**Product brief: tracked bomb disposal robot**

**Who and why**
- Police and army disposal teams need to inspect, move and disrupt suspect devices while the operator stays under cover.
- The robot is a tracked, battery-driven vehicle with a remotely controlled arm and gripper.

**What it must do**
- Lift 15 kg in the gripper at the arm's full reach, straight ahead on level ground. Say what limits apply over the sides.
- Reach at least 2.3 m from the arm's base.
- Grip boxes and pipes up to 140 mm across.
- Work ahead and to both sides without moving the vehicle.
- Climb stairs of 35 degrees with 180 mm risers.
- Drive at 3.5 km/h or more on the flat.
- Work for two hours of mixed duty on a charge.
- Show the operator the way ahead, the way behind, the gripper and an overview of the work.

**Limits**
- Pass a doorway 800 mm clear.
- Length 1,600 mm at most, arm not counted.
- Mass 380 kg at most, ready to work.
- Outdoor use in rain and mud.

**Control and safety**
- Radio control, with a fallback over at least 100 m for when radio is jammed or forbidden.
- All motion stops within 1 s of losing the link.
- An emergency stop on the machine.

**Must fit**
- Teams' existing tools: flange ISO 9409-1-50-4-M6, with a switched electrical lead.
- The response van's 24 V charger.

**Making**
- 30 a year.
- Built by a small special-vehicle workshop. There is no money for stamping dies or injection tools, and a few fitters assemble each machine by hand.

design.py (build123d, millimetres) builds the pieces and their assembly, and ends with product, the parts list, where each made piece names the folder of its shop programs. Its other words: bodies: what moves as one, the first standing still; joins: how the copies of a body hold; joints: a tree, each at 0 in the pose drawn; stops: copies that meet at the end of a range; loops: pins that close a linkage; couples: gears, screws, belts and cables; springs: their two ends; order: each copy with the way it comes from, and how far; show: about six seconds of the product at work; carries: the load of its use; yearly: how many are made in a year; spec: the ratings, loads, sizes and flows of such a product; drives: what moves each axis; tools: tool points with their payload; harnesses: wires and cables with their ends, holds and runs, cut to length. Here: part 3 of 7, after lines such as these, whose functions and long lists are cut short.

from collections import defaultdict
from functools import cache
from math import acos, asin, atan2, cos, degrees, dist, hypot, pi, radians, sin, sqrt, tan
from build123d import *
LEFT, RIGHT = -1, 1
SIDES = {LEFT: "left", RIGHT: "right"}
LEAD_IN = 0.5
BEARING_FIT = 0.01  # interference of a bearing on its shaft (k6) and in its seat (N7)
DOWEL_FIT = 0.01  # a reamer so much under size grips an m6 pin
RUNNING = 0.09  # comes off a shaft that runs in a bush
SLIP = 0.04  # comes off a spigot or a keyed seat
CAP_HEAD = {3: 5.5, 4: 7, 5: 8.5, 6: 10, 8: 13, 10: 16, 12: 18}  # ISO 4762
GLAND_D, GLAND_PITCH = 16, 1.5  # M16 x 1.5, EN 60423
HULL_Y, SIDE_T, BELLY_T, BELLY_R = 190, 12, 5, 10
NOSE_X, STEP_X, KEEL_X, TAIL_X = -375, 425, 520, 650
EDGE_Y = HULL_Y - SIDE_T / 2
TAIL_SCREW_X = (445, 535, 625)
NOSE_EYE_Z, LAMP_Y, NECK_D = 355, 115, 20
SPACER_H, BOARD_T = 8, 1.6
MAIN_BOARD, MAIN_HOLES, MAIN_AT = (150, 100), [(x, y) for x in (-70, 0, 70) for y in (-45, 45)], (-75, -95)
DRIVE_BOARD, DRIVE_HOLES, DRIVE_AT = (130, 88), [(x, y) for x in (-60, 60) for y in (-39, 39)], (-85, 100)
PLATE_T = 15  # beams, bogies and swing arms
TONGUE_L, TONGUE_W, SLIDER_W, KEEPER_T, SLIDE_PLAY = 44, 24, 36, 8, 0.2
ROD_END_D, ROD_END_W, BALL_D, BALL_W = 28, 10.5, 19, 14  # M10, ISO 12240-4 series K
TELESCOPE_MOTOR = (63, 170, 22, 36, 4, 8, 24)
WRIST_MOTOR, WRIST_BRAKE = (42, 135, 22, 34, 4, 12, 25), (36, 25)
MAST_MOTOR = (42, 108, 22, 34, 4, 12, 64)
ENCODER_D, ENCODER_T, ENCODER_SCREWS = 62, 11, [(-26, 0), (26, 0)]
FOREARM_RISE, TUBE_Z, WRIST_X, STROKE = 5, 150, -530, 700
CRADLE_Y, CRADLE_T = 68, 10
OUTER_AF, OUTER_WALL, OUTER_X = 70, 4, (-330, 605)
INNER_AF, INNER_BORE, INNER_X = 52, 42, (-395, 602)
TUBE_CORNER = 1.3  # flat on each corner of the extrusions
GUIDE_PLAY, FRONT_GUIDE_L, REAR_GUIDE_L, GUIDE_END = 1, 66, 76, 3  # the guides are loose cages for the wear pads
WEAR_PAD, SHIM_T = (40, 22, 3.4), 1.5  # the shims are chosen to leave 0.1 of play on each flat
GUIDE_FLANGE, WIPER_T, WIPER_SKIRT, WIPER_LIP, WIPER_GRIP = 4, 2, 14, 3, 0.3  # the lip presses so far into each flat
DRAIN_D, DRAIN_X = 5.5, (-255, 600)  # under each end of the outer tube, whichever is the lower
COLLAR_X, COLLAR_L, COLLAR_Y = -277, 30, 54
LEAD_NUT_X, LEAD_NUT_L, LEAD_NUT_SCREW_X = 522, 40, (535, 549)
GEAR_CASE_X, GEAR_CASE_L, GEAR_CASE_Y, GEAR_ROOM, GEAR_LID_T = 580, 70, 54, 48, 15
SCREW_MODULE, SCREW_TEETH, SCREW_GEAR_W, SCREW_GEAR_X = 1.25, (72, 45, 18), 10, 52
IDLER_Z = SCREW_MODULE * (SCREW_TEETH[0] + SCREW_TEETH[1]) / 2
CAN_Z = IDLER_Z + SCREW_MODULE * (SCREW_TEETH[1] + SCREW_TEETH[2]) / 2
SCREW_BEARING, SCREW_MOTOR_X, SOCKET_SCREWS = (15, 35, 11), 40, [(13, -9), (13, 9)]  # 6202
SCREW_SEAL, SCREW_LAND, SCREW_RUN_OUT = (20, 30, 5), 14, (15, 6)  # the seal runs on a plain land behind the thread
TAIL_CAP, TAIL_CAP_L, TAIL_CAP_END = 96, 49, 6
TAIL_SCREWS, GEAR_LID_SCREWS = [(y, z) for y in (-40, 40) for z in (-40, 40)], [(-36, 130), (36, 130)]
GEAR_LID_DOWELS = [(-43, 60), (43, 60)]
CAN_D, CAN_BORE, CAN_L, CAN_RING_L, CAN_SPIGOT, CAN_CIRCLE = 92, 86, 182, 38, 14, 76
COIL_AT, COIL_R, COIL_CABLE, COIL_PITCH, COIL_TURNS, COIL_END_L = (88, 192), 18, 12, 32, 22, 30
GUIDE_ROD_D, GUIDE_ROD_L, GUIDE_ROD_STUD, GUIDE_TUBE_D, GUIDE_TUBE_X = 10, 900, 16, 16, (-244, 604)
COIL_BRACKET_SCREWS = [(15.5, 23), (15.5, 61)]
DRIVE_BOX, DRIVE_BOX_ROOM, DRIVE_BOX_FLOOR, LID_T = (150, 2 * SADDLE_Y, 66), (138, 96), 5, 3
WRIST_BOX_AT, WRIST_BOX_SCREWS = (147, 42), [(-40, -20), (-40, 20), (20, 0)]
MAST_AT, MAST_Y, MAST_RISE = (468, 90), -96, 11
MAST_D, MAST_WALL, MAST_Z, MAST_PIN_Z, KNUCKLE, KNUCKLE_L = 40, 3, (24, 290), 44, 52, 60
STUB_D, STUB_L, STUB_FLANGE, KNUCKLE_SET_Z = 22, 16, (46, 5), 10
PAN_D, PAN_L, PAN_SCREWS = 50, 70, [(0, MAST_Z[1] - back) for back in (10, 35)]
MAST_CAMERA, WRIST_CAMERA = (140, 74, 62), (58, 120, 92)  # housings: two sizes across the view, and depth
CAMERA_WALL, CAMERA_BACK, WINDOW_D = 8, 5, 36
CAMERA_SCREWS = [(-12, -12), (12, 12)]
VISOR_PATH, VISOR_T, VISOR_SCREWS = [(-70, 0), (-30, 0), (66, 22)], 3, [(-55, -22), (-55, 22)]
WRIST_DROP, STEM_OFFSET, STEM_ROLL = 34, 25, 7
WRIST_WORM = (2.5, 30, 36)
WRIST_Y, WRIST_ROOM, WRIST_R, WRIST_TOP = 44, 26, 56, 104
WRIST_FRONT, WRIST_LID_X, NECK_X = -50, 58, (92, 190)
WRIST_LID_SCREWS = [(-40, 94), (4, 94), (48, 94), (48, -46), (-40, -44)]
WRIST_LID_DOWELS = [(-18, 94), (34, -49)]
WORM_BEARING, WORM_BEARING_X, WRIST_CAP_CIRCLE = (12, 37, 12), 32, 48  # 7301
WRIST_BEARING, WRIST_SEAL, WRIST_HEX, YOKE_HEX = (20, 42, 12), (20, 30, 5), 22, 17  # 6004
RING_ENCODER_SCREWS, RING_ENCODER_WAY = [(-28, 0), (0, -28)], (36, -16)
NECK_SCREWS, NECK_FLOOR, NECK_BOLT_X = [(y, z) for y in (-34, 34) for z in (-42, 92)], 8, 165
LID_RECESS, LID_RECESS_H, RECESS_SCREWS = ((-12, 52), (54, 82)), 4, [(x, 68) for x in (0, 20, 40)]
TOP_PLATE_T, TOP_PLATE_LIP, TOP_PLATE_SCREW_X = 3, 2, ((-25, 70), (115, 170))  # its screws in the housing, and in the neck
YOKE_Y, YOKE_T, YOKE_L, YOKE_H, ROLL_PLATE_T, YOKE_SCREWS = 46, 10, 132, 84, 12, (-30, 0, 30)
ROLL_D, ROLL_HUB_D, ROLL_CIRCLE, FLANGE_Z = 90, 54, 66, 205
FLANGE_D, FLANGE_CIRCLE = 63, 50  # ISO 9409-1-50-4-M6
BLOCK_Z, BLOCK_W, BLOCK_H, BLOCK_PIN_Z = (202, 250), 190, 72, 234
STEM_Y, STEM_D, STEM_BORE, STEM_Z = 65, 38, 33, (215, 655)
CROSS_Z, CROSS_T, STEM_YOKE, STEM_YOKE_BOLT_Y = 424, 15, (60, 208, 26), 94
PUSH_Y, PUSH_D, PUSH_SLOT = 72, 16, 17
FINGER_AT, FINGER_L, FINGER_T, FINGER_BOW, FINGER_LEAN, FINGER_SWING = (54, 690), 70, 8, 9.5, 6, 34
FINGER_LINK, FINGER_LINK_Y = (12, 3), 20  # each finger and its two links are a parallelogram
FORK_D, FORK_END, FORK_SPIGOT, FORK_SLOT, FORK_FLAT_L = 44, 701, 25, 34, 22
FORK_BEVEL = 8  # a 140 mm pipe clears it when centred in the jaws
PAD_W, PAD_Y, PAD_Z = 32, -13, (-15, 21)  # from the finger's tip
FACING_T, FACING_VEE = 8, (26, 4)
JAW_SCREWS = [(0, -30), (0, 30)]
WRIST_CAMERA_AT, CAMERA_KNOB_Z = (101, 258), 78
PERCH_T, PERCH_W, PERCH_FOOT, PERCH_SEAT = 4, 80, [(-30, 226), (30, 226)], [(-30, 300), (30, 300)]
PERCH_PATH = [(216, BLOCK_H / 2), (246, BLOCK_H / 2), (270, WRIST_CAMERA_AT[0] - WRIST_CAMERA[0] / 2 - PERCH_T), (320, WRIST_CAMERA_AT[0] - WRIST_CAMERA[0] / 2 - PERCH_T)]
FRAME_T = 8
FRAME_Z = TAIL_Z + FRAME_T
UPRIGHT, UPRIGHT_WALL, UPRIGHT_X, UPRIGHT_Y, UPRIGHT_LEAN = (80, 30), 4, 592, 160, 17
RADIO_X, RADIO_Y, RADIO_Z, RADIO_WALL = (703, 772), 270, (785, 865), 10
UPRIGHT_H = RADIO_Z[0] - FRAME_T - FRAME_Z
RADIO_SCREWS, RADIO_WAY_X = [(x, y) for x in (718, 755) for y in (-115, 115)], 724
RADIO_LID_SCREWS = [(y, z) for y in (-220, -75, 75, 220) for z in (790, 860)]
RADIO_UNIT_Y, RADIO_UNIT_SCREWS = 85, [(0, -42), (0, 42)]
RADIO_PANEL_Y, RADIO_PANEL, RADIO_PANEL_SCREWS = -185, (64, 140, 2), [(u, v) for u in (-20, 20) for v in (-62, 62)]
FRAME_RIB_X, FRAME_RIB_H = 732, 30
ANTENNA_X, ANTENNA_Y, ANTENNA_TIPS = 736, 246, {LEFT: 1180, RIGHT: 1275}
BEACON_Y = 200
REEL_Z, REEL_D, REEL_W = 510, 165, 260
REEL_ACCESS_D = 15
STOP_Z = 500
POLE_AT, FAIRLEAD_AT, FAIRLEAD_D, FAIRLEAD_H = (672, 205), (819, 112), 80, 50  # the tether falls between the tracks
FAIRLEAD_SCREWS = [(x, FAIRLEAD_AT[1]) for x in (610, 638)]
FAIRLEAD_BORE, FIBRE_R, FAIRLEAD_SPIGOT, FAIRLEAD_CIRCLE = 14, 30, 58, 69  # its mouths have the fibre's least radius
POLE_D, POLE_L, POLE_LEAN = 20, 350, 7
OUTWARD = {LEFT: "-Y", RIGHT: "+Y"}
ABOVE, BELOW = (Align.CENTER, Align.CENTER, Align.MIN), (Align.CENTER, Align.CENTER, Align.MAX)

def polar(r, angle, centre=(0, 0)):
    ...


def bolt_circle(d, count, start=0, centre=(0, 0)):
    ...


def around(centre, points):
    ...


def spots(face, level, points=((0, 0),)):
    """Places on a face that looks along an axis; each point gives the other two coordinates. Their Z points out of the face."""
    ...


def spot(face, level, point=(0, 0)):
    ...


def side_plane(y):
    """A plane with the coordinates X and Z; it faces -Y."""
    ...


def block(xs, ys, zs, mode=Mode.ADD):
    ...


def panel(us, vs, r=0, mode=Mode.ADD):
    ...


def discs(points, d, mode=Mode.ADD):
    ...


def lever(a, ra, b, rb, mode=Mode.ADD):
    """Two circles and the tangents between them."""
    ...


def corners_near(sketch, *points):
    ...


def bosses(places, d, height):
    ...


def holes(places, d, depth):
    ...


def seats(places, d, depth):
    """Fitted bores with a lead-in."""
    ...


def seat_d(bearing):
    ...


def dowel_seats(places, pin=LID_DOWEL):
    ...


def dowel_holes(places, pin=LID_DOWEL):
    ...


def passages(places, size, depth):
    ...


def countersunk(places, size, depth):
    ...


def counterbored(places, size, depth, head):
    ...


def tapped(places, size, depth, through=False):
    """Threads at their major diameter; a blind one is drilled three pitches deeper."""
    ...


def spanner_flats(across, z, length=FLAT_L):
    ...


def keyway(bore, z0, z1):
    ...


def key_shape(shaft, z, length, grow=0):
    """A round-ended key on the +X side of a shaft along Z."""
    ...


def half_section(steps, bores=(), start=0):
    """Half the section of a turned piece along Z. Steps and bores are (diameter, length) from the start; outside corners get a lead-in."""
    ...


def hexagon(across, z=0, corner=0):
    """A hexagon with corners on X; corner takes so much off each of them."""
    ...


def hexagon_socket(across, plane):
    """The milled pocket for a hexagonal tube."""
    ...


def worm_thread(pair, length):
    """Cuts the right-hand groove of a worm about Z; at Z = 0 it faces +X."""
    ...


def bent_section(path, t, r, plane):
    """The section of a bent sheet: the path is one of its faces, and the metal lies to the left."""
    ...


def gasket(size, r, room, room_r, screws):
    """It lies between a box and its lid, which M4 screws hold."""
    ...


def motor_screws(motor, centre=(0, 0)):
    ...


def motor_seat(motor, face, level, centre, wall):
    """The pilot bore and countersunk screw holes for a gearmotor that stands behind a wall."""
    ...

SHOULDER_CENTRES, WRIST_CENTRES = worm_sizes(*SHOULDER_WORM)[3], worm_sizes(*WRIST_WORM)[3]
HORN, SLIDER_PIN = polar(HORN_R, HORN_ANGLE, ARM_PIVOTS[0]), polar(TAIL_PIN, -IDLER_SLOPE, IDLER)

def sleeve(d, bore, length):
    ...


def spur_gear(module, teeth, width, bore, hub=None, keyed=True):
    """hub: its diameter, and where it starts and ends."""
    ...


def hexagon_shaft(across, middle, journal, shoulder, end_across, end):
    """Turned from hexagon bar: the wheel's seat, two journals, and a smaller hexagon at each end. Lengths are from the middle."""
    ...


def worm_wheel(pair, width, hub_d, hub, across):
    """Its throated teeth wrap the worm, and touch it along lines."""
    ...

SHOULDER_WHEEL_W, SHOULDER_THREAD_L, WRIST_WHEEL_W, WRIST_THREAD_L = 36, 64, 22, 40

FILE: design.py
LEAD_NUT_SCREWS = [at for face, z in (("+Z", INNER_AF / 2), ("-Z", -INNER_AF / 2)) for at in spots(face, z, [(x, 0) for x in LEAD_NUT_SCREW_X])]
FRONT_PAD_X, REAR_PAD_X = OUTER_X[0] + GUIDE_END + WEAR_PAD[0] / 2, INNER_X[1] - GUIDE_END - WEAR_PAD[0] / 2
GUIDE_AF = OUTER_AF - 2 * OUTER_WALL - GUIDE_PLAY


def on_flats(x, across):
    """A place on each flat of a hexagon round the tube's axis."""
    return [Rot(60 * k, 0, 0) * Pos(x, 0, across / 2) for k in range(6)]


def guide_cage(start, length, pad_x):
    plane = Plane.YZ.offset(start)
    extrude(plane * hexagon(GUIDE_AF, corner=LEAD_IN), length)
    extrude(plane * hexagon(INNER_AF + GUIDE_PLAY, corner=TUBE_CORNER), length, both=True, mode=Mode.SUBTRACT)
    with Locations(*on_flats(pad_x, INNER_AF)):
        Box(WEAR_PAD[0] + 0.3, WEAR_PAD[1] + 0.3, 2 * WEAR_PAD[2], align=ABOVE, mode=Mode.SUBTRACT)


def make_front_guide():
    """Its flange closes the tube's mouth."""
    with BuildPart() as guide:
        extrude(Plane.YZ.offset(OUTER_X[0]) * hexagon(OUTER_AF, corner=TUBE_CORNER), -GUIDE_FLANGE)
        guide_cage(OUTER_X[0], FRONT_GUIDE_L, FRONT_PAD_X)
        holes(spots("-Y", -OUTER_AF, [(COLLAR_X, 0)]), 10.3, OUTER_AF)
    return guide.part


def make_tube_wiper():
    """A rubber cap over the tube's mouth, along Z; its lip scrapes water and grit off the inner tube."""
    def rim(across, z):
        return hexagon(across, z, TUBE_CORNER)

    tip, edge = WIPER_T + WIPER_LIP, INNER_AF - 2 * WIPER_GRIP
    with BuildPart() as wiper:
        extrude(rim(OUTER_AF + 2 * WIPER_T, -WIPER_SKIRT), WIPER_SKIRT + WIPER_T)
        loft([rim(INNER_AF + 6, WIPER_T), rim(edge + 2.4, tip)])
        extrude(rim(OUTER_AF, -WIPER_SKIRT), WIPER_SKIRT, mode=Mode.SUBTRACT)
        loft([rim(INNER_AF + 2, 0), rim(edge, tip)], mode=Mode.SUBTRACT)
    return wiper.part


def make_rear_guide():
    """The heads of the lead nut's screws keep it on the inner tube."""
    with BuildPart() as guide:
        guide_cage(INNER_X[1] - REAR_GUIDE_L, REAR_GUIDE_L, REAR_PAD_X)
        holes([at * Pos(0, 0, 6) for at in LEAD_NUT_SCREWS], BUTTON_HEAD[6] + 0.3, 6)
    return guide.part


def wear_plate(t):
    with BuildPart() as plate:
        with BuildSketch():
            RectangleRounded(*WEAR_PAD[:2], 1)
        extrude(amount=t)
    return plate.part


def make_wear_pad():
    return wear_plate(WEAR_PAD[2])


def make_pad_shim():
    return wear_plate(SHIM_T)


def make_mouth_collar():
    with BuildPart() as collar:
        with BuildSketch(Plane.YZ):
            add(hexagon(OUTER_AF + 10, corner=3))
            panel((-COLLAR_Y, 0), (-14, 14))
            add(hexagon_socket(OUTER_AF, Plane.XY), mode=Mode.SUBTRACT)
        extrude(amount=COLLAR_L / 2, both=True)
        fillet(collar.edges().filter_by(Axis.X).filter_by(lambda e: abs(abs(e.center().Z) - 14) < 0.01 and e.center().Y > 1 - COLLAR_Y), 7)
        tapped(spots("-Y", -COLLAR_Y), 10, 20, through=True)
    return collar.part


KNOB_SHANK = 23.5


def make_guide_knob():
    """Its shank pins the front guide in the tube's mouth, and stays clear of the sliding tube as the guide wears."""
    with BuildPart() as knob:
        revolve(half_section([(10, KNOB_SHANK - 3), (7.5, 3), (22, 8), (46, 20)], start=-KNOB_SHANK), Axis.Z)
    return knob.part


STEADY_L = 20
STEADY_X = LEAD_NUT_X - STROKE - 2


def make_screw_steady():
    """Carries the lead screw's tip in the inner tube, and stops the telescope at full stroke."""
    with BuildPart() as steady:
        revolve(half_section([(INNER_BORE - 0.5, STEADY_L)], [(14, STEADY_L)]), Axis.Z)
    return steady.part


def gear_case_outline():
    with BuildSketch(mode=Mode.PRIVATE) as outline:
        panel((-GEAR_CASE_Y, GEAR_CASE_Y), (-GEAR_CASE_Y, CAN_Z + 50))
        fillet(outline.vertices().group_by(Axis.Y)[-1], 50)
        fillet(outline.vertices().group_by(Axis.Y)[0], 14)
    return outline.sketch


CAN_SCREWS = bolt_circle(CAN_CIRCLE, 3)

def make_gear_case():
    with BuildPart() as case:
        extrude(Plane.YZ * gear_case_outline(), GEAR_CASE_L)
        extrude(hexagon_socket(OUTER_AF, Plane.YZ), OUTER_X[1] - GEAR_CASE_X, mode=Mode.SUBTRACT)
        holes(spots("-X", 0, [(0, CAN_Z)]), TELESCOPE_MOTOR[0] + 1, SCREW_MOTOR_X)
        with BuildSketch(Plane.YZ.offset(GEAR_ROOM)):
            Circle(48)
            lever((0, IDLER_Z), 32, (0, CAN_Z), 26)
        extrude(amount=GEAR_CASE_L, mode=Mode.SUBTRACT)
        seats(spots("+X", GEAR_ROOM), seat_d(SCREW_BEARING), SCREW_BEARING[2])
        holes(spots("+X", GEAR_ROOM), 28, GEAR_ROOM)
        seats(spots("-X", OUTER_X[1] - GEAR_CASE_X), *SCREW_SEAL[1:])
        holes(spots("-Z", -GEAR_CASE_Y, [(DRAIN_X[1] - GEAR_CASE_X, 0)]), DRAIN_D, GEAR_CASE_Y)
        seats(spots("+X", GEAR_ROOM, [(0, IDLER_Z)]), 8, 16)
        motor_seat(TELESCOPE_MOTOR, "+X", GEAR_ROOM, (0, CAN_Z), GEAR_ROOM - SCREW_MOTOR_X)
        tapped(spots("+X", GEAR_CASE_L, TAIL_SCREWS + GEAR_LID_SCREWS), 5, 14)
        dowel_seats(spots("+X", GEAR_CASE_L, GEAR_LID_DOWELS))
        tapped([spot("-X", 0, (0, CAN_Z)) * Pos(p) for p in CAN_SCREWS], 4, 11)
        tapped(spots("-Z", -GEAR_CASE_Y, SOCKET_SCREWS), 6, 20, through=True)
        tapped(spots("+Y", GEAR_CASE_Y, COIL_BRACKET_SCREWS), 4, 12)
    return case.part


def make_gear_lid():
    with BuildPart() as lid:
        extrude(Plane.YZ * gear_case_outline(), GEAR_LID_T)
        seats(spots("-X", 0), seat_d(SCREW_BEARING), SCREW_BEARING[2])
        holes(spots("-X", 0), 28, GEAR_LID_T)
        passages(spots("-X", 0, TAIL_SCREWS), 5, GEAR_LID_T)
        dowel_holes(spots("-X", 0, GEAR_LID_DOWELS))
        counterbored(spots("+X", GEAR_LID_T, GEAR_LID_SCREWS), 5, GEAR_LID_T, 6)
        with BuildSketch(Plane.YZ.offset(GEAR_LID_T)):
            panel((-36, -14), (76, 118), 9)
        extrude(amount=-1, mode=Mode.SUBTRACT)
    return lid.part


TAIL_GLAND = spot("-Z", -TAIL_CAP / 2, (22, 0))


def make_tail_cap():
    with BuildPart() as cap:
        with BuildSketch(Plane.YZ):
            RectangleRounded(TAIL_CAP, TAIL_CAP, 8)
        extrude(amount=TAIL_CAP_L)
        holes(spots("-X", 0), TAIL_CAP - 12, TAIL_CAP_L - TAIL_CAP_END)
        counterbored(spots("+X", TAIL_CAP_L, TAIL_SCREWS), 5, TAIL_CAP_L, 14)
        tapped([spot("-X", TAIL_CAP_L - TAIL_CAP_END) * Rot(0, 0, 90) * Pos(p) for p in ENCODER_SCREWS], 4, TAIL_CAP_END, through=True)
        tapped([TAIL_GLAND], GLAND_D, 10, through=True)
    return cap.part


def make_screw_gear():
    return spur_gear(SCREW_MODULE, SCREW_TEETH[0], SCREW_GEAR_W, SCREW_BEARING[0], (21, GEAR_ROOM - SCREW_GEAR_X, GEAR_CASE_L - SCREW_GEAR_X))


def make_screw_idler():
    return spur_gear(SCREW_MODULE, SCREW_TEETH[1], SCREW_GEAR_W, seat_d(IDLER_BEARING), keyed=False)


def make_screw_pinion():
    return spur_gear(SCREW_MODULE, SCREW_TEETH[2], SCREW_GEAR_W + 2, TELESCOPE_MOTOR[5])


def make_can_ring():
    length = CAN_RING_L + CAN_SPIGOT
    with BuildPart() as ring:
        revolve(half_section([(CAN_D + 6, CAN_RING_L), (CAN_BORE - 0.3, CAN_SPIGOT)], [(TELESCOPE_MOTOR[0] + 2, length)]), Axis.Z)
        passages(spots("+Z", length, CAN_SCREWS), 4, length)
        tapped(spots("+Y", CAN_BORE / 2, [(0, CAN_RING_L + CAN_SPIGOT / 2)]), 4, CAN_BORE, through=True)
    return ring.part


def make_motor_can():
    with BuildPart() as can:
        add(sleeve(CAN_D, CAN_BORE, CAN_L))
        passages(spots("+Y", CAN_D / 2, [(0, CAN_SPIGOT / 2)]), 4, CAN_D)
    return can.part


def make_can_end():
    with BuildPart() as end:
        revolve(half_section([(CAN_BORE - 0.2, 10), (CAN_D, 6)], [(76, 10), (GLAND_D, 6)], start=-10), Axis.Z)
    return end.part


def make_guide_rod():
    with BuildPart() as rod:
        revolve(half_section([(GUIDE_ROD_D, GUIDE_ROD_STUD + GUIDE_ROD_L)], start=-GUIDE_ROD_STUD), Axis.Z)
    return rod.part


def make_guide_tube():
    return sleeve(GUIDE_TUBE_D, GUIDE_ROD_D + 1, GUIDE_TUBE_X[1] - GUIDE_TUBE_X[0])


def make_coil_bracket():
    eye = (COIL_AT[0], COIL_AT[1] - TUBE_Z)
    with BuildPart() as bracket:
        with BuildSketch(Plane.YZ.offset(8)) as outline:
            panel((GEAR_CASE_Y, GEAR_CASE_Y + 10), (eye[1] - 25, eye[1] + 25))
            lever((GEAR_CASE_Y + 10, eye[1]), 9, eye, 14)
            fillet(corners_near(outline, *[(GEAR_CASE_Y + 10, eye[1] + 10 * side) for side in SIDES]), 3.5)
        extrude(amount=PLATE_T)
        seats(spots("-X", 8, [eye]), GUIDE_TUBE_D + 0.1, PLATE_T)
        passages(spots("+Y", GEAR_CASE_Y + 10, COIL_BRACKET_SCREWS), 4, 10)
    return bracket.part


# ---- Camera mast and cameras


def make_mast_stub():
    """The knuckle turns on it, so that the motor's shaft carries torque only."""
    with BuildPart() as stub:
        revolve(half_section([(MAST_MOTOR[2] - SLIP, 5), STUB_FLANGE, (STUB_D - RUNNING, STUB_L)], [(16.5, 5 + STUB_FLANGE[1] + STUB_L)], start=-5), Axis.Z)
        countersunk(spots("+Z", STUB_FLANGE[1], motor_screws(MAST_MOTOR)), MAST_MOTOR[4], STUB_FLANGE[1])
    return stub.part


def make_mast_knuckle():
    """Z is the mast's hinge, X runs along the mast."""
    recess = CRADLE_Y + STUB_FLANGE[1] + 0.5 + MAST_Y + KNUCKLE / 2
    with BuildPart() as knuckle:
        with BuildSketch():
            Circle(KNUCKLE / 2)
            panel((0, KNUCKLE_L), (-KNUCKLE / 2, KNUCKLE / 2))
        extrude(amount=KNUCKLE / 2, both=True)
        holes(spots("-Z", -KNUCKLE / 2), STUB_FLANGE[0] + 1, recess)
        seats(spots("-Z", recess - KNUCKLE / 2), STUB_D, STUB_L)
        holes(spots("-Z", -KNUCKLE / 2), MAST_MOTOR[5], KNUCKLE)
        keyway(MAST_MOTOR[5], -KNUCKLE / 2, KNUCKLE / 2)
        seats(spots("+X", KNUCKLE_L), MAST_D + 0.2, KNUCKLE_L - MAST_Z[0])
        passages(spots("+Y", KNUCKLE / 2, [(MAST_PIN_Z, 0)]), 6, KNUCKLE / 2)
        tapped(spots("-Y", -KNUCKLE / 2, [(MAST_PIN_Z, 0)]) + spots("-X", -KNUCKLE / 2, [(0, KNUCKLE_SET_Z)]), 6, KNUCKLE / 2, through=True)
    return knuckle.part


def make_mast_tube():
    length = MAST_Z[1] - MAST_Z[0]
    with BuildPart() as tube:
        add(sleeve(MAST_D, MAST_D - 2 * MAST_WALL, length))
        passages(spots("+X", MAST_D / 2, [(0, MAST_PIN_Z - MAST_Z[0])]), 6, MAST_D)
        passages(spots("+Y", MAST_D / 2, around((0, -MAST_Z[0]), PAN_SCREWS)), 4, MAST_D)
        holes(spots("+X", MAST_D / 2, [(0, MAST_WAY_Z - MAST_Z[0])]), MAST_WAY_D, MAST_D / 2)
    return tube.part


MAST_WAY_Z, MAST_WAY_D = 125, 18


def make_mast_grommet():
    """It lines the cable's hole, and follows the tube's wall."""
    tube = make_mast_tube()
    with BuildPart() as grommet:
        with BuildSketch(Plane.YZ):
            Circle(MAST_WAY_D / 2 + 2)
            Circle(MAST_WAY_D / 2 - 1.5, mode=Mode.SUBTRACT)
        extrude(amount=MAST_D)
        with BuildSketch():
            Circle(MAST_D / 2 + 1)
            Circle(MAST_D / 2 - MAST_WALL - 1, mode=Mode.SUBTRACT)
        extrude(amount=MAST_WAY_D, both=True, mode=Mode.INTERSECT)
        add(Pos(0, 0, MAST_Z[0] - MAST_WAY_Z) * tube, mode=Mode.SUBTRACT)
    return grommet.part


def bezel_screws(size):
    return [(u * (size[0] / 2 - 6), v * (size[1] / 2 - 6)) for u in (-1, 1) for v in (-1, 1)]


def camera_housing(size):
    """A box that opens toward +Z, the way the camera looks."""
    with BuildPart(mode=Mode.PRIVATE) as housing:
        with BuildSketch():
            RectangleRounded(*size[:2], 5)
        extrude(amount=size[2])
        with BuildSketch(Plane.XY.offset(CAMERA_BACK)):
            RectangleRounded(size[0] - 2 * CAMERA_WALL, size[1] - 2 * CAMERA_WALL, 10.5)
        extrude(amount=size[2], mode=Mode.SUBTRACT)
        tapped(spots("+Z", size[2], bezel_screws(size)), 4, 10)
    return housing.part


MAST_LENS, WRIST_LENS, WRIST_CAMERA_SOCKET = (25, 0), (0, -24), (0, 26)


def make_mast_camera_housing():
    foot = -MAST_CAMERA[0] / 2
    with BuildPart() as housing:
        add(camera_housing(MAST_CAMERA))
        countersunk(spots("-Z", 0, around(MAST_LENS, CAMERA_SCREWS)), 3, CAMERA_BACK)
        tapped(spots("-Z", 0, [(-x, y) for x, y in VISOR_SCREWS]), 4, CAMERA_BACK, through=True)
        tapped(spots("-X", foot, [(side * PAN_EAR, MAST_CAMERA[2] / 2) for side in SIDES]), 4, 10)
        holes(spots("-X", foot, [(0, MAST_CAMERA[2] / 2)]), 14, CAMERA_WALL)
    return housing.part


PAN_EAR = 31
CAMERA_KNOB = spot("-X", -WRIST_CAMERA[0] / 2, (0, CAMERA_KNOB_Z))


def make_wrist_camera_housing():
    with BuildPart() as housing:
        add(camera_housing(WRIST_CAMERA))
        countersunk(spots("-Z", 0, around(WRIST_LENS, CAMERA_SCREWS)), 3, CAMERA_BACK)
        tapped(spots("-Z", 0, [WRIST_CAMERA_SOCKET]), GLAND_D, CAMERA_BACK, through=True)
        tapped([CAMERA_KNOB], 6, CAMERA_WALL, through=True)
        tapped(spots("-X", -WRIST_CAMERA[0] / 2, [(y, z - WRIST_CAMERA_AT[1]) for y, z in PERCH_SEAT]), 5, CAMERA_WALL, through=True)
    return housing.part


def bezel_gasket(size):
    return gasket(size[:2], 5, [across - 2 * CAMERA_WALL for across in size[:2]], 12, bezel_screws(size))


def make_mast_gasket():
    return bezel_gasket(MAST_CAMERA)


def make_wrist_gasket():
    return bezel_gasket(WRIST_CAMERA)


def bezel(size, lens):
    with BuildPart() as plate:
        with BuildSketch():
            RectangleRounded(*size[:2], 5)
            discs([lens], WINDOW_D - 6, Mode.SUBTRACT)
        extrude(amount=LID_T)
        passages(spots("+Z", LID_T, bezel_screws(size)), 4, LID_T)
    return plate.part


def make_mast_bezel():
    return bezel(MAST_CAMERA, MAST_LENS)


def make_wrist_bezel():
    return bezel(WRIST_CAMERA, WRIST_LENS)


def make_camera_window():
    with BuildPart() as window:
        Cylinder(WINDOW_D / 2, 2, align=BELOW)
    return window.part


def make_visor():
    with BuildPart() as visor:
        extrude(bent_section(VISOR_PATH, VISOR_T, 2 * VISOR_T, Plane.XZ), MAST_CAMERA[1] / 2, both=True)
        passages(spots("+Z", VISOR_T, VISOR_SCREWS), 4, VISOR_T)
    return visor.part


def make_camera_perch():
    with BuildPart() as perch:
        extrude(bent_section(PERCH_PATH, PERCH_T, PERCH_T + 1, Plane.ZX), PERCH_W / 2, both=True)
        passages(spots("-X", PERCH_PATH[0][1], PERCH_FOOT) + spots("-X", PERCH_PATH[-1][1], PERCH_SEAT), 5, PERCH_T)
    return perch.part


# ---- Wrist


def wrist_outline(rear):
    with BuildSketch(mode=Mode.PRIVATE) as outline:
        panel((WRIST_FRONT, rear), (-WRIST_R - 1, WRIST_TOP))
        fillet(corners_near(outline, (WRIST_FRONT, -WRIST_R)), 14)
        Circle(WRIST_R)
        fillet(corners_near(outline, (WRIST_FRONT, -25), (WRIST_FRONT, 25)), 12)
        fillet(corners_near(outline, (WRIST_FRONT, WRIST_TOP)), 5)
    return outline.sketch


WRIST_CAP_SCREWS = bolt_circle(WRIST_CAP_CIRCLE, 4, 45)
WRIST_BOX_FEET = [(WRIST_BOX_AT[0] + x, WRIST_BOX_AT[1] - y) for x, y in WRIST_BOX_SCREWS]


def output_seat(side):
    """Bearing and seal bores for the wrist shaft."""
    inside = spots(OUTWARD[-side], side * WRIST_ROOM)
    seats(inside, seat_d(WRIST_BEARING), WRIST_BEARING[2])
    holes(inside, WRIST_SEAL[1], WRIST_Y - WRIST_ROOM)


def make_wrist_housing():
    worm = [(0, WRIST_CENTRES)]
    with BuildPart() as housing:
        extrude(Plane.XZ * wrist_outline(NECK_X[0]), WRIST_Y, both=True)
        block((-2 * WRIST_R, WRIST_LID_X), (-WRIST_Y, -WRIST_ROOM), (-2 * WRIST_R, WRIST_TOP), Mode.SUBTRACT)
        with BuildSketch(Plane.XZ):
            Circle(WRIST_R - 6)
            panel((2 - WORM_BEARING_X, WORM_BEARING_X - 2), (20, WRIST_CENTRES + 24), 11)
        extrude(amount=WRIST_ROOM, both=True, mode=Mode.SUBTRACT)
        output_seat(RIGHT)
        seats(spots("-X", WRIST_FRONT, worm), seat_d(WORM_BEARING), WORM_BEARING_X + WORM_BEARING[2] - WRIST_FRONT)
        holes(spots("+X", NECK_X[0], worm), 30, NECK_X[0] - WORM_BEARING_X)
        tapped(spots("-X", WRIST_FRONT, around(worm[0], WRIST_CAP_SCREWS)), 4, 10)
        tapped(spots("-Y", -WRIST_ROOM, WRIST_LID_SCREWS), 5, 12)
        dowel_seats(spots("-Y", -WRIST_ROOM, WRIST_LID_DOWELS))
        tapped(spots("+X", NECK_X[0], NECK_SCREWS), 6, 15)
        tapped(spots("-Y", WRIST_ROOM, RING_ENCODER_SCREWS), 3, 8)
        tapped(spots("+Y", WRIST_Y, [RING_ENCODER_WAY]), 8, WRIST_Y - WRIST_ROOM, through=True)
        tapped(spots("+Z", WRIST_TOP, [(x, 0) for x in TOP_PLATE_SCREW_X[0]]), 4, 10)
    return housing.part


def make_wrist_lid():
    with BuildPart() as lid:
        extrude(side_plane(-WRIST_ROOM) * wrist_outline(WRIST_LID_X - 0.2), WRIST_Y - WRIST_ROOM)
        output_seat(LEFT)
        dowel_holes(spots("+Y", -WRIST_ROOM, WRIST_LID_DOWELS))
        counterbored(spots("-Y", -WRIST_Y, WRIST_LID_SCREWS), 5, WRIST_Y - WRIST_ROOM, 7)
        with BuildSketch(side_plane(-WRIST_Y)):
            panel(*LID_RECESS, 7)
        extrude(amount=-LID_RECESS_H, mode=Mode.SUBTRACT)
        tapped(spots("-Y", LID_RECESS_H - WRIST_Y, RECESS_SCREWS), 4, WRIST_Y - WRIST_ROOM, through=True)
    return lid.part


TOP_PLATE_SCREWS = [(x, 0) for row in TOP_PLATE_SCREW_X for x in row]


def make_wrist_top_plate():
    with BuildPart() as plate:
        with BuildSketch():
            panel((WRIST_FRONT + 4, NECK_X[1]), (-WRIST_Y - TOP_PLATE_LIP, WRIST_Y + TOP_PLATE_LIP), 4)
        extrude(amount=TOP_PLATE_T)
        passages(spots("+Z", TOP_PLATE_T, TOP_PLATE_SCREWS), 4, TOP_PLATE_T)
    return plate.part


def make_wrist_cap():
    spigot = -WRIST_FRONT - WORM_BEARING_X - WORM_BEARING[2]
    with BuildPart() as cap:
        revolve(half_section([(WORM_BEARING[1] - 0.1, spigot), (58, 4)], [(29, 3), (0, spigot + 1)], start=-spigot), Axis.Z)
        passages(spots("+Z", 4, WRIST_CAP_SCREWS), 4, 4)
    return cap.part


def make_wrist_neck():
    """Joins the wrist to the inner tube, and holds its motor."""
    front, rear = NECK_X
    with BuildPart() as neck:
        block(NECK_X, (-WRIST_Y, WRIST_Y), (-WRIST_R - 1, WRIST_TOP))
        fillet(neck.edges().filter_by(Axis.X), 4)
        extrude(hexagon_socket(INNER_AF, Plane.YZ.offset(INNER_X[0] - WRIST_X)), rear, mode=Mode.SUBTRACT)
        seats(spots("+X", rear, [(0, WRIST_CENTRES)]), WRIST_MOTOR[0] + 2, rear - front - NECK_FLOOR)
        motor_seat(WRIST_MOTOR, "-X", front, (0, WRIST_CENTRES), NECK_FLOOR)
        counterbored(spots("+X", rear, NECK_SCREWS), 6, rear - front, 30)
        counterbored(spots("-Y", -WRIST_Y, [(NECK_BOLT_X, 0)]), 8, WRIST_Y, 7)
        tapped(spots("+Y", WRIST_Y, [(NECK_BOLT_X, 0)]), 8, WRIST_Y, through=True)
        tapped(spots("+Y", WRIST_Y, WRIST_BOX_FEET), 5, 13)
        tapped(spots("+Z", WRIST_TOP, [(x, 0) for x in TOP_PLATE_SCREW_X[1]]), 4, 10)
    return neck.part


WRIST_KEY = (62, 14)


def make_wrist_worm():
    module, d, _ = WRIST_WORM
    journal, neck = (WORM_BEARING[0] + BEARING_FIT, WORM_BEARING[2]), (19, WORM_BEARING_X - WRIST_THREAD_L / 2)
    with BuildPart() as worm:
        bosses(spots("+Z", -WRIST_THREAD_L / 2), d + 2 * module, WRIST_THREAD_L)
        worm_thread(WRIST_WORM, WRIST_THREAD_L)
        revolve(half_section([journal, neck], start=-WORM_BEARING_X - WORM_BEARING[2]), Axis.Z)
        revolve(half_section([neck, journal, (WRIST_MOTOR[5] - SLIP, 28)], start=WRIST_THREAD_L / 2), Axis.Z)
        Cylinder(neck[0] / 2, WRIST_THREAD_L + 2)
        add(key_shape(WRIST_MOTOR[5], *WRIST_KEY, 0.2), mode=Mode.SUBTRACT)
    return worm.part


def make_wrist_wheel():
    return worm_wheel(WRIST_WORM, WRIST_WHEEL_W, 36, (-14, WRIST_ROOM - 1), WRIST_HEX)


def make_wrist_shaft():
    end = YOKE_Y + YOKE_T - LEAD_IN
    with BuildPart() as shaft:
        add(hexagon_shaft(WRIST_HEX, WRIST_ROOM, WRIST_BEARING[0] + BEARING_FIT, YOKE_Y, YOKE_HEX, end))
        tapped(spots("+Z", end) + spots("-Z", -end), 6, 14)
    return shaft.part


YOKE_BOLTS = [(ROLL_PLATE_T / 2 - YOKE_L, STEM_OFFSET + z) for z in YOKE_SCREWS]


def make_yoke_arm():
    """Countersunk on both faces, it serves either side."""
    low, high, tip = STEM_OFFSET - YOKE_H / 2, STEM_OFFSET + YOKE_H / 2, -YOKE_L - 4
    with BuildPart() as arm:
        with BuildSketch(Plane.XZ):
            Circle(28)
            Polygon((tip, low), polar(28, -95), polar(28, 55), (-60, high), (tip, high), align=None)
            add(hexagon(YOKE_HEX), mode=Mode.SUBTRACT)
        extrude(amount=YOKE_T / 2, both=True)
        countersunk(spots("-Y", -YOKE_T / 2, YOKE_BOLTS) + spots("+Y", YOKE_T / 2, YOKE_BOLTS), 6, YOKE_T)
    return arm.part


ROLL_SCREWS = bolt_circle(ROLL_CIRCLE, 4, 45)


def make_roll_plate():
    with BuildPart() as plate:
        Box(YOKE_H, 2 * YOKE_Y, ROLL_PLATE_T, align=BELOW)
        countersunk(spots("-Z", -ROLL_PLATE_T, ROLL_SCREWS), 6, ROLL_PLATE_T)
        holes(spots("+Z", 0), 24, ROLL_PLATE_T)
        for side in SIDES:
            tapped(spots(OUTWARD[side], side * YOKE_Y, [(x, -ROLL_PLATE_T / 2) for x in YOKE_SCREWS]), 6, 12)
    return plate.part


# ---- Gripper

FLANGE_SCREWS, FLANGE_DOWEL = bolt_circle(FLANGE_CIRCLE, 4, 45), (-FLANGE_CIRCLE / 2, 0)
STEMS = [(0, -STEM_Y), (0, STEM_Y)]


def make_stem_block():
    back, front = BLOCK_Z
    with BuildPart() as stem:
        with BuildSketch(Plane.XY.offset(back)):
            RectangleRounded(BLOCK_H, BLOCK_W, 20)
        extrude(amount=front - back)
        holes(spots("-Z", back), FLANGE_D, FLANGE_Z - back)
        with BuildSketch(Plane.XY.offset(back)):
            panel((-8, BLOCK_H), (-7, 7), 6.5)
        extrude(amount=28, mode=Mode.SUBTRACT)  # cable way
        seats(spots("+Z", front, STEMS), STEM_D + 0.2, front - STEM_Z[0])
        counterbored(spots("+Z", front, FLANGE_SCREWS), 6, front - back, 26)
        holes(spots("-Z", FLANGE_Z, [FLANGE_DOWEL]), 6.1, 8)
        passages(spots("+X", BLOCK_H / 2, [(y, BLOCK_PIN_Z) for _, y in STEMS]), 6, BLOCK_H / 2)
        tapped(spots("-X", -BLOCK_H / 2, [(y, BLOCK_PIN_Z) for _, y in STEMS]), 6, BLOCK_H / 2, through=True)
        tapped(spots("+Z", front, JAW_SCREWS) + spots("+X", BLOCK_H / 2, PERCH_FOOT), 5, 12)
    return stem.part


CROSS_ROOM = CROSS_T / 2 + 13  # half the room that the crosshead travels in


def make_stem_tube():
    """Its window, toward -Y, passes the crosshead."""
    with BuildPart() as tube:
        with Locations((0, 0, STEM_Z[0])):
            add(sleeve(STEM_D, STEM_BORE, STEM_Z[1] - STEM_Z[0]))
        with BuildSketch(Plane.XZ):
            panel((-9, 9), (CROSS_Z - CROSS_ROOM - 3, CROSS_Z + CROSS_ROOM + 3), 3.5)
        extrude(amount=STEM_D, mode=Mode.SUBTRACT)
        holes(spots("+X", STEM_D / 2, [(0, BLOCK_PIN_Z)]), 6.2, STEM_D)
        passages(spots("-Y", -STEM_D / 2, [(0, STEM_Z[1] - FORK_SPIGOT / 2)]), 8, STEM_D / 2)
    return tube.part


STEM_YOKE_BOLTS = [(0, -STEM_YOKE_BOLT_Y), (0, STEM_YOKE_BOLT_Y)]


def make_stem_yoke():
    """Two of them, face to face, tie the tubes together and house the crosshead."""
    high, wide, t = STEM_YOKE
    with BuildPart() as yoke:
        with BuildSketch():
            SlotOverall(wide, high, rotation=90)
        extrude(amount=t)
        with BuildSketch():
            Rectangle(30, 2 * STEM_Y)
        extrude(amount=CROSS_ROOM, mode=Mode.SUBTRACT)
        holes(spots("+Z", t, STEMS), STEM_D + 0.2, t)
        holes(spots("+Z", t), 15, t)
        counterbored(spots("+Z", t, STEM_YOKE_BOLTS[:1]), 6, t, 8)
        tapped(spots("+Z", t, STEM_YOKE_BOLTS[1:]), 6, t, through=True)
        tapped(spots("-X", -high / 2, [(STEM_Y, t / 2)]), 6, high / 2, through=True)
    return yoke.part


def make_crosshead():
    with BuildPart() as head:
        with BuildSketch():
            for side in SIDES:
                lever((0, 0), 14, (0, side * 30), 8)
            SlotCenterToCenter(2 * PUSH_Y, 15, rotation=90)
        extrude(amount=CROSS_T / 2, both=True)
        countersunk(spots("+Z", CROSS_T / 2), 6, CROSS_T)
        passages(spots("+Z", CROSS_T / 2, [(0, -PUSH_Y), (0, PUSH_Y)]), 6, CROSS_T)
    return head.part


def make_push_rod():
    start, pin = CROSS_Z + CROSS_T / 2, FINGER_AT[1]
    with BuildPart() as rod:
        revolve(half_section([(PUSH_D, pin + 7 - start)], start=start), Axis.Z)
        tapped(spots("-Z", start), 6, 14)
        with BuildSketch(Plane.XZ):
            with Locations((0, pin)):
                SlotCenterToCenter(2 * PUSH_SLOT, FINGER_T + 2 * SLIDE_PLAY, rotation=90)
        extrude(amount=PUSH_D, both=True, mode=Mode.SUBTRACT)
        holes(spots("+X", PUSH_D / 2, [(0, pin)]), 5 - DOWEL_FIT, PUSH_D)
    return rod.part


def make_finger_fork():
    start = STEM_Z[1] - FORK_SPIGOT
    with BuildPart() as fork:
        revolve(half_section([(STEM_BORE - 0.2, FORK_SPIGOT), (FORK_D, FORK_END - STEM_Z[1])], start=start), Axis.Z)
        holes(spots("+Z", FORK_END, [(0, PUSH_Y - STEM_Y)]), PUSH_D + SLIDE_PLAY, FORK_END - start)
        block((-FINGER_T / 2 - SLIDE_PLAY, FINGER_T / 2 + SLIDE_PLAY), (-FORK_D, FORK_D), (FORK_END - FORK_SLOT, FORK_END), Mode.SUBTRACT)
        holes(spots("+X", FORK_D / 2, [(FINGER_AT[0] - STEM_Y, FINGER_AT[1])]), 6 - DOWEL_FIT, FORK_D)
        spanner_flats(PAD_W, FORK_END - FORK_FLAT_L / 2, FORK_FLAT_L)
        edge, top, reach = -FORK_D / 2 - 1, FORK_END + 1, FORK_BEVEL + 2
        with BuildSketch(Plane.YZ):
            Polygon((edge, top), (edge, top - reach), (edge + reach, top), align=None)
        extrude(amount=FORK_D, both=True, mode=Mode.SUBTRACT)
        tapped(spots("+X", PAD_W / 2, [(FINGER_AT[0] + FINGER_LINK_Y - STEM_Y, FINGER_AT[1])]), 5, PAD_W, through=True)
        tapped(spots("-Y", -STEM_BORE / 2, [(0, start + FORK_SPIGOT / 2)]), 8, STEM_D / 2, through=True)
    return fork.part


FINGER_BORE, LINK_BORE, PAD_SLOT_Z = 6.1, 7.05, 8


def make_finger():
    """About its pivot, with its tip on Z; the slot of its heel takes the push rod's pin."""
    with BuildPart() as finger:
        with BuildSketch(Plane.YZ):
            SlotArc(Edge.make_three_point_arc((0, 0), (FINGER_BOW, FINGER_L / 2), (0, FINGER_L)), 13)
            Circle(9)
            with Locations(Location((0, 0), FINGER_LEAN)):
                panel((0, 26), (-8, 8), 2)
                panel((14.5, 40), (-2.6, 2.6), 2.5, Mode.SUBTRACT)
        extrude(amount=FINGER_T / 2, both=True)
        holes(spots("+X", FINGER_T / 2, [(0, 0), (0, FINGER_L)]), FINGER_BORE, FINGER_T)
    return finger.part


def make_finger_link():
    width, t = FINGER_LINK
    with BuildPart() as link:
        with BuildSketch(Plane.YZ):
            lever((0, 0), width / 2, (0, FINGER_L), width / 2)
        extrude(amount=t / 2, both=True)
        holes(spots("+X", t / 2, [(0, 0), (0, FINGER_L)]), LINK_BORE, t)
    return link.part


def make_finger_pad():
    """It is pinned to the finger's tip, and the links keep it parallel to its mate."""
    with BuildPart() as pad:
        with BuildSketch(Plane.YZ):
            Polygon((PAD_Y, PAD_Z[0]), (PAD_Y + 6, PAD_Z[0]), polar(7, -75, (FINGER_LINK_Y, 0)), polar(7, 65, (FINGER_LINK_Y, 0)), (PAD_Y + 6, PAD_Z[1]), (PAD_Y, PAD_Z[1]), align=None)
            discs([(FINGER_LINK_Y, 0)], 14)
        extrude(amount=PAD_W / 2, both=True)
        block((-FINGER_T / 2 - SLIDE_PLAY, FINGER_T / 2 + SLIDE_PLAY), (PAD_Y, 2 * FINGER_LINK_Y), (PAD_Z[0], PAD_SLOT_Z), Mode.SUBTRACT)
        holes(spots("+X", PAD_W / 2), 6 - DOWEL_FIT, PAD_W)
        tapped(spots("+X", PAD_W / 2, [(FINGER_LINK_Y, 0)]), 5, PAD_W, through=True)
    return pad.part


def make_pad_facing():
    """Its vee centres a pipe."""
    half, (width, depth) = (PAD_Z[1] - PAD_Z[0]) / 2, FACING_VEE
    with BuildPart() as facing:
        with BuildSketch(Plane.YZ):
            Polygon((-half, 0), (half, 0), (half, FACING_T), (width / 2, FACING_T), (0, FACING_T - depth), (-width / 2, FACING_T), (-half, FACING_T), align=None)
        extrude(amount=PAD_W / 2, both=True)
    return facing.part


# ---- Rear frame

TAIL_PLATE_SCREWS = [(x, side * EDGE_Y) for x in TAIL_SCREW_X for side in SIDES]
UPRIGHT_SLOPE = tan(radians(UPRIGHT_LEAN))
REEL_AT = (UPRIGHT_X + (REEL_Z - FRAME_Z) * UPRIGHT_SLOPE, REEL_Z)
STOP_SEAT = Rot(0, UPRIGHT_LEAN, 0) * spot("+X", UPRIGHT[0] / 2, (0, STOP_Z - FRAME_Z + 16))
STOP_SCREWS = [(-22, 0), (22, 0)]
RADIO_MIDDLE = sum(RADIO_Z) / 2


def make_tail_plate():
    with BuildPart() as plate:
        with BuildSketch():
            panel((STEP_X + 0.5, TAIL_X), (-HULL_Y, HULL_Y), 3)
            with Locations((UPRIGHT_X, UPRIGHT_Y), (UPRIGHT_X, -UPRIGHT_Y)):
                SlotOverall(64, 20, mode=Mode.SUBTRACT)
        extrude(amount=FRAME_T)
        passages(spots("+Z", FRAME_T, TAIL_PLATE_SCREWS), 6, FRAME_T)
        tapped(spots("+Z", FRAME_T, FAIRLEAD_SCREWS), 8, FRAME_T, through=True)
    return plate.part


def upright(side):
    with BuildPart() as tube:
        with BuildSketch(Plane.XY.rotated((0, UPRIGHT_LEAN, 0))):
            RectangleRounded(*UPRIGHT, UPRIGHT_WALL)
            Rectangle(UPRIGHT[0] - 2 * UPRIGHT_WALL, UPRIGHT[1] - 2 * UPRIGHT_WALL, mode=Mode.SUBTRACT)
        extrude(amount=2 * UPRIGHT_H, both=True)
        split(bisect_by=Plane.XY)
        split(bisect_by=Plane.XY.offset(UPRIGHT_H), keep=Keep.BOTTOM)
        reel = (REEL_AT[0] - UPRIGHT_X, REEL_Z - FRAME_Z)
        passages(spots("+Y", UPRIGHT[1] / 2, [reel]), 8, UPRIGHT[1])
        holes(spots(OUTWARD[side], side * UPRIGHT[1] / 2, [reel]), REEL_ACCESS_D, UPRIGHT_WALL)  # the screw's head bears on the inner wall
        if side == RIGHT:
            tapped([STOP_SEAT * Pos(p) for p in STOP_SCREWS], 4, UPRIGHT_WALL, through=True)
            holes([STOP_SEAT], 11, UPRIGHT_WALL)
        else:
            holes(spots("+Y", UPRIGHT[1] / 2, [(reel[0], reel[1] - REEL_LEAD)]), 11, UPRIGHT_WALL)
    return tube.part


REEL_LEAD = 18


def make_left_upright():
    return upright(LEFT)


def make_right_upright():
    return upright(RIGHT)

RADIO_WAYS = [(RADIO_WAY_X, side * UPRIGHT_Y) for side in SIDES]


def make_frame_top():
    with BuildPart() as plate:
        with BuildSketch():
            panel((RADIO_X[0] - 46, RADIO_X[1]), (-UPRIGHT_Y - 22, UPRIGHT_Y + 22), 6)
        extrude(amount=-FRAME_T)
        passages(spots("+Z", 0, RADIO_SCREWS), 8, FRAME_T)
        holes(spots("+Z", 0, RADIO_WAYS), 20, FRAME_T)
    return plate.part


def make_frame_rib():
    with BuildPart() as rib:
        block((0, FRAME_T), (-REEL_Y, REEL_Y), (-FRAME_RIB_H, 0))
    return rib.part


RADIO_PANEL_SEAT = spot("+X", RADIO_X[1], (RADIO_PANEL_Y, RADIO_MIDDLE))
RADIO_BACK = RADIO_X[1] - 6
RADIO_SEATS = spots("-X", RADIO_BACK, [(side * RADIO_UNIT_Y, RADIO_MIDDLE) for side in SIDES])
ROOF_FITTINGS = [(ANTENNA_X, -ANTENNA_Y), (ANTENNA_X, ANTENNA_Y), (ANTENNA_X, BEACON_Y)]


def make_radio_housing():
    with BuildPart() as housing:
        with BuildSketch(Plane.YZ.offset(RADIO_X[0])):
            panel((-RADIO_Y, RADIO_Y), RADIO_Z, 5)
        extrude(amount=RADIO_X[1] - RADIO_X[0])
        with BuildSketch(Plane.YZ.offset(RADIO_X[0])):
            panel((5 - RADIO_Y, RADIO_Y - 5), (RADIO_Z[0] + RADIO_WALL, RADIO_Z[1] - RADIO_WALL), 10.5)
        extrude(amount=RADIO_BACK - RADIO_X[0], mode=Mode.SUBTRACT)
        tapped(spots("-X", RADIO_X[0], RADIO_LID_SCREWS), 4, 10)
        tapped(spots("-Z", RADIO_Z[0], RADIO_SCREWS), 8, RADIO_WALL, through=True)
        holes(spots("-Z", RADIO_Z[0], RADIO_WAYS), 20, RADIO_WALL)
        tapped(spots("+Z", RADIO_Z[1], ROOF_FITTINGS), GLAND_D, RADIO_WALL, through=True)
        tapped([at * Pos(p) for at in RADIO_SEATS for p in RADIO_UNIT_SCREWS] + [RADIO_PANEL_SEAT * Pos(p) for p in RADIO_PANEL_SCREWS], 4, 6, through=True)
        holes(spots("+X", RADIO_X[1], [(0, RADIO_MIDDLE)]), NECK_D + 0.5, 6)
    return housing.part


def make_radio_panel():
    with BuildPart() as cover:
        with BuildSketch():
            RectangleRounded(*RADIO_PANEL[:2], 5)
        extrude(amount=RADIO_PANEL[2])
        passages(spots("+Z", RADIO_PANEL[2], RADIO_PANEL_SCREWS), 4, RADIO_PANEL[2])
    return cover.part


def make_radio_gasket():
    height = RADIO_Z[1] - RADIO_Z[0]
    return gasket((height - 1, 2 * RADIO_Y), 5, (height - 2 * RADIO_WALL, 2 * RADIO_Y - 10), 10.5, [(z - RADIO_MIDDLE, y) for y, z in RADIO_LID_SCREWS])


def make_radio_lid():
    with BuildPart() as lid:
        with BuildSketch(Plane.YZ.offset(RADIO_X[0])):
            panel((-RADIO_Y, RADIO_Y), (RADIO_Z[0] + 0.5, RADIO_Z[1]), 5)
        extrude(amount=-LID_T)
        passages(spots("+X", RADIO_X[0], RADIO_LID_SCREWS), 4, LID_T)
    return lid.part


EYE_SCREWS = bolt_circle(FAIRLEAD_CIRCLE, 3, 30)
BELL_CENTRE = (FAIRLEAD_BORE / 2 + FIBRE_R, FIBRE_R - FAIRLEAD_H)


def make_fairlead_arm():
    with BuildPart() as arm:
        with BuildSketch():
            lever(FAIRLEAD_SCREWS[0], 22, FAIRLEAD_AT, 22)
            lever((POLE_AT[0], FAIRLEAD_AT[1]), 20, POLE_AT, 20)
            discs([FAIRLEAD_AT], FAIRLEAD_D + 8)
        extrude(amount=FRAME_T)
        passages(spots("+Z", FRAME_T, FAIRLEAD_SCREWS + [POLE_AT]), 8, FRAME_T)
        holes(spots("+Z", FRAME_T, [FAIRLEAD_AT]), FAIRLEAD_SPIGOT, FRAME_T)
        passages(spots("+Z", FRAME_T, around(FAIRLEAD_AT, EYE_SCREWS)), 5, FRAME_T)
    return arm.part


def make_fairlead():
    """The fibre runs straight from the reel into its upper bell mouth, and leaves the lower one in any direction."""
    (centre, throat), spigot = BELL_CENTRE, FAIRLEAD_SPIGOT / 2 - 0.2
    upper, lower = (centre - sqrt(FIBRE_R ** 2 - (FRAME_T - throat) ** 2), FRAME_T), (centre, -FAIRLEAD_H)
    with BuildPart() as eye:
        with BuildSketch(Plane.XZ) as profile:
            with BuildLine():
                Polyline(lower, (FAIRLEAD_D / 2, -FAIRLEAD_H), (FAIRLEAD_D / 2, 0), (spigot, 0), (spigot, FRAME_T), upper)
                ThreePointArc(upper, (FAIRLEAD_BORE / 2, throat), lower)
            make_face()
            chamfer(corners_near(profile, (FAIRLEAD_D / 2, -FAIRLEAD_H), (FAIRLEAD_D / 2, 0), (spigot, FRAME_T)), LEAD_IN)
        revolve(axis=Axis.Z)
        tapped(spots("+Z", 0, EYE_SCREWS), 5, 15)
    return eye.part


def make_guide_pole():
    with BuildPart() as pole:
        with BuildSketch(Plane.XY.rotated((0, POLE_LEAN, 0))):
            Circle(POLE_D / 2)
            Circle(POLE_D / 2 - 3, mode=Mode.SUBTRACT)
        extrude(amount=POLE_L, both=True)
        split(bisect_by=Plane.XY)
    return pole.part


POLE_EYE_Z, POLE_COLLAR = 205, (32, 26)


def make_pole_collar():
    return sleeve(POLE_COLLAR[0], POLE_D + 0.3, POLE_COLLAR[1])


def make_pole_eye():
    """The tether's plug is hooked on here when it is wound in; the fibre doesn't run through it."""
    with BuildPart() as eye:
        with BuildSketch():
            lever((0, 0), 18, (28, 0), 12)
        extrude(amount=FRAME_T)
        holes(spots("+Z", FRAME_T), POLE_D + 0.3, FRAME_T)
        seats(spots("+Z", FRAME_T, [(28, 0)]) + spots("-Z", 0, [(28, 0)]), 11, FRAME_T)
    return eye.part


# ---- Circuit boards, bare


def bare_board(size, mounts):
    with BuildPart() as board:
        with BuildSketch():
            Rectangle(*size)
            discs(mounts, 3.2, Mode.SUBTRACT)
        extrude(amount=BOARD_T)
    return board.part


def make_main_board():
    return bare_board(MAIN_BOARD, MAIN_HOLES)


def make_drive_board():
    return bare_board(DRIVE_BOARD, DRIVE_HOLES)


def make_hull_drive_board():
    return make_drive_board()


def make_cradle_drive_board():
    return make_drive_board()


def make_wrist_drive_board():
    return make_drive_board()


# ---- Standard parts

KEY_SIZE = {3: 2.5, 4: 3, 5: 4, 6: 5, 8: 6, 10: 8, 12: 10}
BUTTON_HEAD = {3: 5.7, 4: 7.6, 5: 9.5, 6: 10.5, 8: 14}  # ISO 7380
NUTS = {4: (7, 3.2), 6: (10, 5.2), 10: (16, 8.4), 12: (18, 10.8), 16: (24, 14.8), 20: (30, 10)}  # across flats, height; M20 is a thin nut


@cache
def screw(kind, size, length):
    with BuildPart() as body:
        Cylinder(size / 2, length, align=BELOW)
        top, across = 0, KEY_SIZE.get(size, 0) * 0.8
        if kind == "Cap":
            Cylinder(CAP_HEAD[size] / 2, size, align=ABOVE)
            top, across = size, KEY_SIZE[size]
        elif kind == "Button":
            top, r = 0.55 * size, BUTTON_HEAD[size] / 2
            with BuildSketch(Plane.XZ):
                with BuildLine():
                    Polyline((0.5 * r, top), (0, top), (0, 0), (r, 0), (r, 0.15 * top))
                    ThreePointArc((r, 0.15 * top), (0.8 * r, 0.6 * top), (0.5 * r, top))
                make_face()
            revolve(axis=Axis.Z)
        elif kind == "Countersunk":
            Cone(size / 2, 1.12 * size, 0.62 * size, align=BELOW)
        elif kind == "Hexagon":
            extrude(hexagon(NUTS[size][0]), 10)
        else:
            across = size / 2
        if across:
            extrude(hexagon(across, top), -0.45 * size, mode=Mode.SUBTRACT)
    return body.part


@cache
def nut(size):
    with BuildPart() as body:
        extrude(hexagon(NUTS[size][0]), NUTS[size][1])
        Hole(size / 2)
    return body.part


@cache
def dowel(d, length):
    with BuildPart() as pin:
        Cylinder((d + 0.01) / 2, length, align=ABOVE)  # m6
        chamfer(pin.edges().filter_by(GeomType.CIRCLE), d / 10)
    return pin.part


LINK_SHOULDER = FINGER_LINK[1] + 0.1


def make_shoulder_screw():
    """DIN 923, M5 x 3."""
    with BuildPart() as body:
        revolve(half_section([(5, 7), (7, LINK_SHOULDER), (11, 2.7)], start=-7), Axis.Z)
        block((-6, 6), (-0.6, 0.6), (LINK_SHOULDER + 1.4, 7), Mode.SUBTRACT)
    return body.part


def make_thumb_screw():
    """DIN 464, M6 x 8."""
    with BuildPart() as body:
        revolve(half_section([(6, 8), (12, 10), (24, 5)], start=-8), Axis.Z)
    return body.part


def make_idler_link():
    """Two rod ends on a turnbuckle with lock nuts. From 122 to 102 long, it tensions a track that is 10 short to 21 long."""
    length = dist(HORN, SLIDER_PIN)
    with BuildPart() as link:
        bosses(spots("+X", 12), 10, length - 24)
        extrude(Plane.YZ.offset(length / 2) * hexagon(13), 3, both=True)
        for end in (spot("+X", 0), spot("-X", length)):
            bosses([end * Pos(0, 0, 16)], 15, 27)
            extrude(end * hexagon(16, 43), 5)
        with Locations((0, 0), (length, 0)):
            Cylinder(ROD_END_D / 2, ROD_END_W)
            Sphere(BALL_D / 2 + 0.03, mode=Mode.SUBTRACT)
    return link.part


def make_rod_end_ball():
    with BuildPart() as ball:
        Sphere(BALL_D / 2)
        Cylinder(BALL_D, BALL_W, mode=Mode.INTERSECT)
        Hole(5)
    return ball.part


def race(bearing):
    return bearing[0] + 0.32 * (bearing[1] - bearing[0])


@cache
def inner_ring(bearing):
    return sleeve(race(bearing), bearing[0], bearing[2])


@cache
def outer_ring(bearing):
    return sleeve(bearing[1], race(bearing) + 0.6, bearing[2])
